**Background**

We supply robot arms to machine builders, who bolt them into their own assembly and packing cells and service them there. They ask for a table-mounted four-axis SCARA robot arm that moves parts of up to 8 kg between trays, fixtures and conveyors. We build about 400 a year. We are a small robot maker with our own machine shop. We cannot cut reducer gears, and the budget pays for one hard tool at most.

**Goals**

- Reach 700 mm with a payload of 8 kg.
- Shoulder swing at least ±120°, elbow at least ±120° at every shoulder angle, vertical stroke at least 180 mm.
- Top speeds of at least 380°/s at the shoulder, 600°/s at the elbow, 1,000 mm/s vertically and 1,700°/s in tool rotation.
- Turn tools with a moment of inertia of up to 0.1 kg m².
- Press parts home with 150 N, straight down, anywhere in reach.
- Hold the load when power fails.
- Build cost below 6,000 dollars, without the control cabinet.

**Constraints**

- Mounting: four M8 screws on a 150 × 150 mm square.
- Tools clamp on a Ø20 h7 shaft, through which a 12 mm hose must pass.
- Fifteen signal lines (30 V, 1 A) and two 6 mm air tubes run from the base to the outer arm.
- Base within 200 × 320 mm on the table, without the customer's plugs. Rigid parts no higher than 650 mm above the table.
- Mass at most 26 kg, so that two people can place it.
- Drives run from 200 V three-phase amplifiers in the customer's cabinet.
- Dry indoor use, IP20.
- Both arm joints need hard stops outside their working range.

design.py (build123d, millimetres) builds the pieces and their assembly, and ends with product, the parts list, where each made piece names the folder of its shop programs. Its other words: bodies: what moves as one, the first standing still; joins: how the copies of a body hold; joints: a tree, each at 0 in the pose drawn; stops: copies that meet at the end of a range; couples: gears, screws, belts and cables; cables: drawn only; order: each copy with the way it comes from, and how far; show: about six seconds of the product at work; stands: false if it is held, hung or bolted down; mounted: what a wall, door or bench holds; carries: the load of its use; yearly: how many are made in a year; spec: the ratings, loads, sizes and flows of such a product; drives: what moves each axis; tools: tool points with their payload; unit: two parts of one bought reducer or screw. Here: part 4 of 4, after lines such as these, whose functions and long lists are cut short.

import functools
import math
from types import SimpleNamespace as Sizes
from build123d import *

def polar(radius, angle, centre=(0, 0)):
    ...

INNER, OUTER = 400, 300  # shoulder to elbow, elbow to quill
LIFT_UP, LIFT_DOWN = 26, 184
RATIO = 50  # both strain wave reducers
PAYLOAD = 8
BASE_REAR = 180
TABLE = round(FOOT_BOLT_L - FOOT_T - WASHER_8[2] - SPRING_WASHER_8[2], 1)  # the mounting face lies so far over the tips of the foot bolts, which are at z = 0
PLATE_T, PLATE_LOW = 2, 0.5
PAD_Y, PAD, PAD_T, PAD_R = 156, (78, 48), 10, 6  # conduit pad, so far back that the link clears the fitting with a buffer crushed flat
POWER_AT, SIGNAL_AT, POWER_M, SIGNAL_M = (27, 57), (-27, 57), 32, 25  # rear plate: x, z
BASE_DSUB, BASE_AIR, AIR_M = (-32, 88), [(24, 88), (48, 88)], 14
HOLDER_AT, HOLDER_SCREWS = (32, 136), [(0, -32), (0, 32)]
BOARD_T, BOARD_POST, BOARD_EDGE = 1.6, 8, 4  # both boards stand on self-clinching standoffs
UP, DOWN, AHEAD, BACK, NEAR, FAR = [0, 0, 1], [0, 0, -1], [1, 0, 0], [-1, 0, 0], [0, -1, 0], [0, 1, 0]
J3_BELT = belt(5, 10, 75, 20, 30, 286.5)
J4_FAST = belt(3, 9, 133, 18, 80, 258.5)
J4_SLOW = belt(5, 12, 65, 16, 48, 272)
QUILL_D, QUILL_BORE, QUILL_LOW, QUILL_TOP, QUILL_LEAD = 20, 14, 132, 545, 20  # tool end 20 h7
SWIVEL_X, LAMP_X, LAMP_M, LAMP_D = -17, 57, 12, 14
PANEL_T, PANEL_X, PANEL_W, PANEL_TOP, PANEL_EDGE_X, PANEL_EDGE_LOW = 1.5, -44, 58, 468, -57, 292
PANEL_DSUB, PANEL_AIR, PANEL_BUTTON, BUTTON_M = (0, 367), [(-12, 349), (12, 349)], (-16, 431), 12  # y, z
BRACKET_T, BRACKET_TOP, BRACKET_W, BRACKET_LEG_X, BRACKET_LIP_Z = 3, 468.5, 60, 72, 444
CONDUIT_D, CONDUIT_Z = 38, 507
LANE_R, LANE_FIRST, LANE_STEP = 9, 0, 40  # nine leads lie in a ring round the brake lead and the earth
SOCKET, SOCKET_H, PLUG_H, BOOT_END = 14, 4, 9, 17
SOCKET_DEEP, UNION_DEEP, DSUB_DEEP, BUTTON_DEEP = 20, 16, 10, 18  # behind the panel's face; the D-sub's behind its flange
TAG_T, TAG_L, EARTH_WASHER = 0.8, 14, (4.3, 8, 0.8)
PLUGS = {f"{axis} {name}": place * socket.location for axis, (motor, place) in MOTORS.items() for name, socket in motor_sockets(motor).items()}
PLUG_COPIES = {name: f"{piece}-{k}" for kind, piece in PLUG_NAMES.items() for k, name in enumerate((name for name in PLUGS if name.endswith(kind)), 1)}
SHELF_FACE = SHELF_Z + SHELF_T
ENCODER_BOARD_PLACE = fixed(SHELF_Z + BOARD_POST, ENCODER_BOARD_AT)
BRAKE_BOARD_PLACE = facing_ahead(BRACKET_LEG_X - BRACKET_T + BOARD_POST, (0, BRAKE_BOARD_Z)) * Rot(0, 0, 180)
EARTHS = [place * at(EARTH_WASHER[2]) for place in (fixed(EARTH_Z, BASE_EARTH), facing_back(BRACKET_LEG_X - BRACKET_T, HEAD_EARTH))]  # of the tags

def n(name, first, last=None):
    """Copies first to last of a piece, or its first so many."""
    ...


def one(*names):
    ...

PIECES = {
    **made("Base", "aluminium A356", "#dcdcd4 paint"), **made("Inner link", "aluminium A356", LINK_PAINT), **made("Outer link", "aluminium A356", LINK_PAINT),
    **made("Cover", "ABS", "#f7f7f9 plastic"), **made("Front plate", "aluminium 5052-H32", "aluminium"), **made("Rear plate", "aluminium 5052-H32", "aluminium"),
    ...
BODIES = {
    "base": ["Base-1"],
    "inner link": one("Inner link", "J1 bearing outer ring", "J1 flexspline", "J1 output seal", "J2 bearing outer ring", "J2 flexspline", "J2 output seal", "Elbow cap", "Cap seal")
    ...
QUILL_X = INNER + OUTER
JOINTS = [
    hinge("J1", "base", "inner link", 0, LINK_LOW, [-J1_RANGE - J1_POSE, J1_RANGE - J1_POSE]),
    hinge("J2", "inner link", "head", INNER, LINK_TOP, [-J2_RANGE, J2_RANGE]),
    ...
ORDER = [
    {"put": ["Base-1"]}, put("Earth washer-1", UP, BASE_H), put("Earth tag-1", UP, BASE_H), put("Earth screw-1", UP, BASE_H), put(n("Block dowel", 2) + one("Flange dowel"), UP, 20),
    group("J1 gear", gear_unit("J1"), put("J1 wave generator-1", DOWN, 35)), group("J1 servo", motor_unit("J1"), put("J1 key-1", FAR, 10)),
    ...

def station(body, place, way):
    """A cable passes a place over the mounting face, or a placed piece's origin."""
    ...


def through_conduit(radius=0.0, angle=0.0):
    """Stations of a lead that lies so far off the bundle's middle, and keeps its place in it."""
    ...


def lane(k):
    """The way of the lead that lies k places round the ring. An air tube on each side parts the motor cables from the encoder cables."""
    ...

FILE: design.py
def into_plug(name):
    place = PLUGS[name]
    return station("base" if name.startswith("J1") else "head", place * Location((BOOT_END, 0, PLUG_H / 2)), -place.x_axis.direction)


def from_rear(point, deep, dx=0.0, dz=0.0):
    return station("base", (point[0] + dx, BASE_REAR + PLATE_T - deep, point[1] + dz), NEAR)


def into_panel(point, deep):
    return station("head", (INNER + PANEL_X + deep, *point), BACK)


ENCODER_PORTS = {"J1": (-15, -20), "J2": (15, -20), "J3": (-15, -7), "J4": (15, -7), "signal": (0, 24), "cells": (20, 8)}  # sockets on the boards
BRAKE_PORTS = {"in": (-8, 19), "J3": (-17, -6), "J4": (17, -6), "button": (-8, -18), "lamp": (8, -18)}
PORT_H = 8


def port(body, board, point, sense):
    """A lead that leaves (1) or enters (-1) a socket on a board."""
    return station(body, board * Location((*point, BOARD_T + PORT_H)), board.z_axis.direction * sense)


def encoder_port(name, sense=1):
    return port("base", ENCODER_BOARD_PLACE, ENCODER_PORTS[name], sense)


def brake_port(name, sense=1):
    return port("head", BRAKE_BOARD_PLACE, BRAKE_PORTS[name], sense)


def cable(d, finish, *stations):
    return {"d": d, "finish": finish, "through": [s for part in stations for s in ([part] if isinstance(part[0], str) else part)]}


def in_base(x, y, z, way):
    return station("base", (x, y, z), way)


def in_head(x, y, z, way):
    return station("head", (INNER + x, y, z), way)


def slack(x, y, z):
    """A flat loop from the power socket to the bundle. Every lead in the base lets the rear plate and its shelf come out 110."""
    return [in_base(x, y, z, NEAR), in_base(x - 22, y - 22, z + 6, BACK), in_base(x - 44, y, z + 12, (0.2, 1, 0.2))]


def coil(x, y, z, r, drift):
    """One upright turn of spare length, entered at its foot."""
    return [in_base(x + drift * k / 3, y - r * math.sin(a), z - r * math.cos(a), (0, -math.cos(a), math.sin(a))) for k in range(4) for a in [k * math.pi / 2]]


def drop(x, y, z, to):
    """The slack of a lead that starts high on the rear plate."""
    return [in_base(x, y, z, NEAR), in_base(x, y - 23, z - 23, DOWN), in_base((x + to) / 2, y + 4, z - 46, (to - x, 50, 0)), in_base(to, y + 32, z - 16, UP)]


def rise(x, y, z):
    """The slack of a lead from the encoder board to the bundle."""
    return [in_base(x, y - 8, z, UP), in_base(x / 2, y + 20, z + 22, (-x / 60, 1, 0))]


def into_tag(k):
    return station(("base", "head")[k], EARTHS[k] * Location((TAG_L, 0, 2)), -EARTHS[k].x_axis.direction)


POWER, SIGNAL, BRAKE, AIR, EARTH = "#d9701e rubber", "#3c8a4a rubber", "grey rubber", "#3d7fd0 rubber", "#b5c42b rubber"

# Rails, all from the cabinet, which is left out and holds their breaker and fuses:
#   servo power, 200 V three-phase, one amplifier an axis: J1 4.8 A (15 A peak), J2 2.8 A (8.5), J3 1.6 A (4.8), J4 1.6 A (4.8); power socket, orange four-core cables with earth
#   earth: from the power socket, whose shell bonds the rear plate, one lead to the base and one to the harness bracket, each on a screw of its own with a serrated washer
#   24 V 1 A for brakes and lamp: power socket, grey five-core cable to the brake board, which feeds the J3 brake (0.3 A), the J4 brake (0.25 A) and the release button;
#     the fifth core lights the status lamp while the amplifiers are on
#   each core has a pin of its own in the power socket: 16 for the motors, 5 for brakes and lamp, 2 for earth, 1 spare
#   5 V 0.6 A and RS-485 for the four encoders: signal socket, encoder board, green cables; 3.6 V from two lithium cells keeps their turn counts
#   screens: each encoder cable's runs from its plug's shell to a pin of its socket on the encoder board, whose screen plane is screwed to the bare shelf at four plated
#     holes, and so to the rear plate and earth; two pins of the link carry it on to the signal socket's shell and the amplifiers. The motor cables' screens end in
#     the power socket's shell and on each motor's earth pin
#   user lines, 15 x 30 V 1 A, and two 6 mm air tubes at 0.6 MPa: rear plate to user panel
#   the stop button and guard inputs act on the cabinet's two-channel safety relay (stop category 1): the amplifiers brake all axes, both brakes close, and then
#     the relay cuts the amplifiers; without power their dynamic brakes short the windings. The amplifiers' position limits brake each arm joint before its range ends.
#     Behind them, the shoulder's buffers stop the arm from full speed, and the elbow's bosses a head that is jogged or pushed by hand
CABLES = [
    cable(CONDUIT_D, "black plastic", [["conduit nut", *s[1:]] for s in through_conduit()[1:3]], through_conduit()[3:9]),
    cable(6, POWER, from_rear(POWER_AT, SOCKET_DEEP, 8, -4), coil(38, 88, 78, 25, 9), in_base(49, 88, 53, NEAR), into_plug("J1 power")),
    cable(5, POWER, from_rear(POWER_AT, SOCKET_DEEP, 7, 5), slack(45, 122, 55), lane(0), in_head(49, 36, 353, DOWN), in_head(32, 37, 336, BACK), in_head(16, 38, 337, BACK), into_plug("J2 power")),
    cable(5, POWER, from_rear(POWER_AT, SOCKET_DEEP, -6, 5), slack(15, 117, 55), lane(2), in_head(73, 40, 380, (1, 0.3, -0.15)), in_head(118, 43, 364, (1, -0.15, -0.45)), into_plug("J3 power")),
    cable(5, POWER, from_rear(POWER_AT, SOCKET_DEEP, 0, 9), slack(26, 110, 64), lane(1), in_head(70, 34, 372, (1, 0.25, 0)), into_plug("J4 power")),
    cable(5, BRAKE, from_rear(POWER_AT, SOCKET_DEEP), slack(15, 108, 48), through_conduit(), in_head(51, 31, 378, (1, 0.1, 0.1)), in_head(73, 35, 378, (1, 0.15, -0.1)),
          in_head(135, 32, 389, (0.2, -0.6, 0.75)), in_head(102, 8, 413, BACK), brake_port("in", -1)),
    cable(2.5, EARTH, from_rear(POWER_AT, SOCKET_DEEP, 1, -9), coil(26, 72, 62, 20, 6), in_base(33, 64, 38, (0, -1, -1)), in_base(31, 52, 21, (-0.4, -0.3, -1)), into_tag(0)),
    cable(2.5, EARTH, from_rear(POWER_AT, SOCKET_DEEP, -6, -6), slack(7, 132, 38), through_conduit(LANE_R / 2, LANE_STEP / 2), in_head(54, 30, 366, (0.7, -0.35, -0.6)), into_tag(1)),
    cable(6, SIGNAL, from_rear(SIGNAL_AT, SOCKET_DEEP), encoder_port("signal", -1)),
    cable(2.5, "red rubber", in_base(HOLDER_AT[0] - 16, HOLDER_AT[1] + 10, SHELF_FACE + 12, UP), in_base(9, 135, 43, (-0.6, -1, 0)), encoder_port("cells", -1)),
    cable(5, SIGNAL, encoder_port("J1"), in_base(-44, 116, 66, (-0.3, 1, 1)), in_base(-53, 130, 96, UP), in_base(-56, 104, 116, NEAR), in_base(-53, 62, 84, (0, -0.3, -1)), into_plug("J1 encoder")),
    cable(5, SIGNAL, encoder_port("J2"), rise(-14, 110, 64), lane(6), in_head(54, 5, 367, (0.15, -0.9, -0.35)), in_head(20, -34, 366, (-1, -0.25, 0)), into_plug("J2 encoder")),
    cable(5, SIGNAL, encoder_port("J3"), rise(-34, 114, 59), lane(4), in_head(59, 1, 376, (0.15, -1, -0.25)), in_head(71, -40, 378, (0.7, -0.6, 0.35)), in_head(117, -44, 398, (1, 0.15, 0.3)),
          into_plug("J3 encoder")),
    cable(5, SIGNAL, encoder_port("J4"), rise(-4, 112, 61), lane(5), in_head(57, 0, 371, (0.25, -0.9, -0.3)), in_head(40, -53, 329, (0.4, -0.3, -0.85)), in_head(95, -39, 319, (0.55, 0.45, 0.7)),
          into_plug("J4 encoder")),
    cable(6, "black rubber", from_rear(BASE_DSUB, PLATE_T + DSUB_DEEP), drop(-30, 108, 81, 0), lane(7), in_head(58, 15, 361, (0.55, -0.75, -0.35)), in_head(56, -26, 366, (-0.7, -0.6, 0.35)),
          into_panel(PANEL_DSUB, PANEL_T + DSUB_DEEP)),
    cable(6, AIR, from_rear(BASE_AIR[0], UNION_DEEP), drop(21, 133, 78, -9), lane(3), in_head(62, 9, 372, (0, -0.85, -0.5)), in_head(40, -20, 347, (-0.9, -0.2, -0.4)), into_panel(PANEL_AIR[0], UNION_DEEP)),
    cable(6, AIR, from_rear(BASE_AIR[1], UNION_DEEP), drop(43, 109, 82, 13), lane(8), in_head(60, 19, 353, (0.35, -0.75, -0.6)), in_head(49, -13, 340, (-0.85, -0.55, 0)), into_panel(PANEL_AIR[1], UNION_DEEP)),
    cable(3, BRAKE, brake_port("J3"), in_head(138, 13, 444, (1, -0.15, 0.15)), in_head(200, 3, 433, (0.7, -0.15, -0.7)), into_plug("J3 brake")),
    cable(3, BRAKE, brake_port("J4"), in_head(124, -6, 411, (0.3, 0.25, -0.9)), into_plug("J4 brake")),
    cable(3, BRAKE, brake_port("button"), in_head(120, -13, 454, (0.3, -1, 0.1)), in_head(76, -50, 451, (-1, 0, -0.15)), in_head(21, -29, 439, (-0.85, 0.45, -0.25)), into_panel(PANEL_BUTTON, BUTTON_DEEP)),
    cable(3, BRAKE, brake_port("lamp"), in_head(112, -22, 450, (0.35, -0.9, -0.15)), in_head(77, -47, 433, (-0.85, 0.25, -0.45)), in_head(57, -17, 429, (-0.1, 1, 0.35)),
          in_head(LAMP_X, 0, BRACKET_TOP - BUTTON_DEEP, UP)),
]


def reach(j1, j2, j4, seconds):
    """A move of the arm; the conduit's two swivels turn to keep facing each other."""
    x, y = polar(SWIVEL_X, j1 + j2, polar(INNER, j1))
    heading = math.degrees(math.atan2(y - PAD_Y, x) - math.atan2(-PAD_Y, INNER + SWIVEL_X))
    return {"move": {"J1": j1, "J2": j2, "J4": j4, "swivel": round((heading - j1 - j2 + 180) % 360 - 180), "base swivel": round(heading)}, "seconds": seconds}


DIP = [{"move": {"J3": -115}, "seconds": 0.6}, {"move": {"J3": 0}, "seconds": 0.6}]

product = {
    "name": "Four-axis SCARA robot arm, 700 mm, 8 kg",
    "yearly": 400,
    "pieces": PIECES,
    "bodies": BODIES,
    "joins": [*[[copy, name.replace("power", "motor") + "-1", "snap"] for name, copy in PLUG_COPIES.items()],
              *[[f"Encoder cell-{k}", "Battery holder-1", "snap"] for k in (1, 2)], *[[f"Stop collar-{k}", "Quill-1", "clamp"] for k in (1, 2)],
              *[[copy, "Quill-1", "snap"] for copy in n("Snap ring", 2)],
              *[[f"Idler bearing inner-{k}", "Idler shaft-1", "press"] for k in (1, 2)], ["Lift buffer-1", "Screw nut bracket-1", "glue"],
              *[[copy, "Base-1", "press"] for copy in n("Block dowel", 2) + one("Flange dowel")],
              *[[copy, "Tie plate-1", "tie"] for copy in n("Base tie", 2)], *[[copy, "Harness stay-1", "tie"] for copy in n("Head tie", 2)],
              *[[copy, "Board shelf-1", "press"] for copy in n("Board standoff", 4) + n("Clinch nut M3", 2) + n("Clinch nut M4", 2)],
              *[[copy, "Harness bracket-1", "press"] for copy in n("Board standoff", 5, 8) + n("Clinch nut M4", 4, 8)], ["Clinch nut M4-3", "Harness stay-1", "press"]],
    "joints": JOINTS,
    "stops": [{"joint": "J3", "at": LIFT_UP, "between": ["Stop collar-1", "Nose-1"]}, {"joint": "J3", "at": -LIFT_DOWN, "between": ["Stop collar-2", "Lift buffer-1"]}],
    "couples": [
        {"follows": "J1 rotor", "drive": "J1", "ratio": -RATIO, "between": ["J1 wave generator-1", "J1 flexspline-1"], "unit": True},
        {"follows": "J2 rotor", "drive": "J2", "ratio": RATIO, "between": ["J2 wave generator-1", "J2 flexspline-1"], "unit": True},
        {"follows": "screw nut", "drive": "J3", "ratio": -360 / QUILL_LEAD, "between": ["Screw nut-1", "Quill-1"], "unit": True},  # it also makes every turn of J4, or the quill would climb
        {"follows": "J3 rotor", "drive": "screw nut", "between": ["J3 motor pulley-1", "Screw pulley-1"], "belt": "J3 belt-1", "ratio": J3_BELT.counts[1] / J3_BELT.counts[0]},
        {"follows": "idler", "drive": "J4", "between": ["Double pulley-1", "Spline pulley-1"], "belt": "J4 slow belt-1", "ratio": J4_SLOW.counts[1] / J4_SLOW.counts[0]},
        {"follows": "J4 rotor", "drive": "idler", "between": ["J4 motor pulley-1", "Double pulley-1"], "belt": "J4 fast belt-1", "ratio": J4_FAST.counts[1] / J4_FAST.counts[0]},
    ],
    "drives": [  # J1 and J2 are rated by their reducers, J4 by its slow belt
        {"joint": "J1", "by": ["J1 motor-1", "J1 rotor-1"], "rated": 76, "peak": 216, "speed": 420, "brake": False},
        {"joint": "J2", "by": ["J2 motor-1", "J2 rotor-1"], "rated": 39, "peak": 98, "speed": 670, "brake": False},
        {"joint": "J3", "by": ["J3 motor-1", "J3 rotor-1"], "rated": 270, "peak": 810, "speed": 1110, "brake": True, "with": "J4"},
        {"joint": "J4", "by": ["J4 motor-1", "J4 rotor-1"], "rated": 6, "peak": 12, "speed": 1875, "brake": True},
    ],
    "tools": [{"on": "Quill-1", "at": [QUILL_X, 0, TABLE + QUILL_LOW], "payload_kg": PAYLOAD}],
    "carries": [{"on": ["Quill-1"], "newtons": round(9.81 * PAYLOAD)}],
    "cables": CABLES,
    "order": ORDER,
    "show": [reach(-50, 70, 90, 1.1), *DIP, reach(-140, -65, -180, 1.6), *DIP, reach(0, 0, 0, 1.4)],
    "stands": False,
    "mounted": ["Base-1"] + n("Foot bolt", 4),
    "spec": {"grams": 21500,
             "volts": 200, "ip": 20, "mates": [["Base-1", "holes 150"]], "loads": [{"on": "Quill-1", "newtons": 150, "way": UP}]},
}
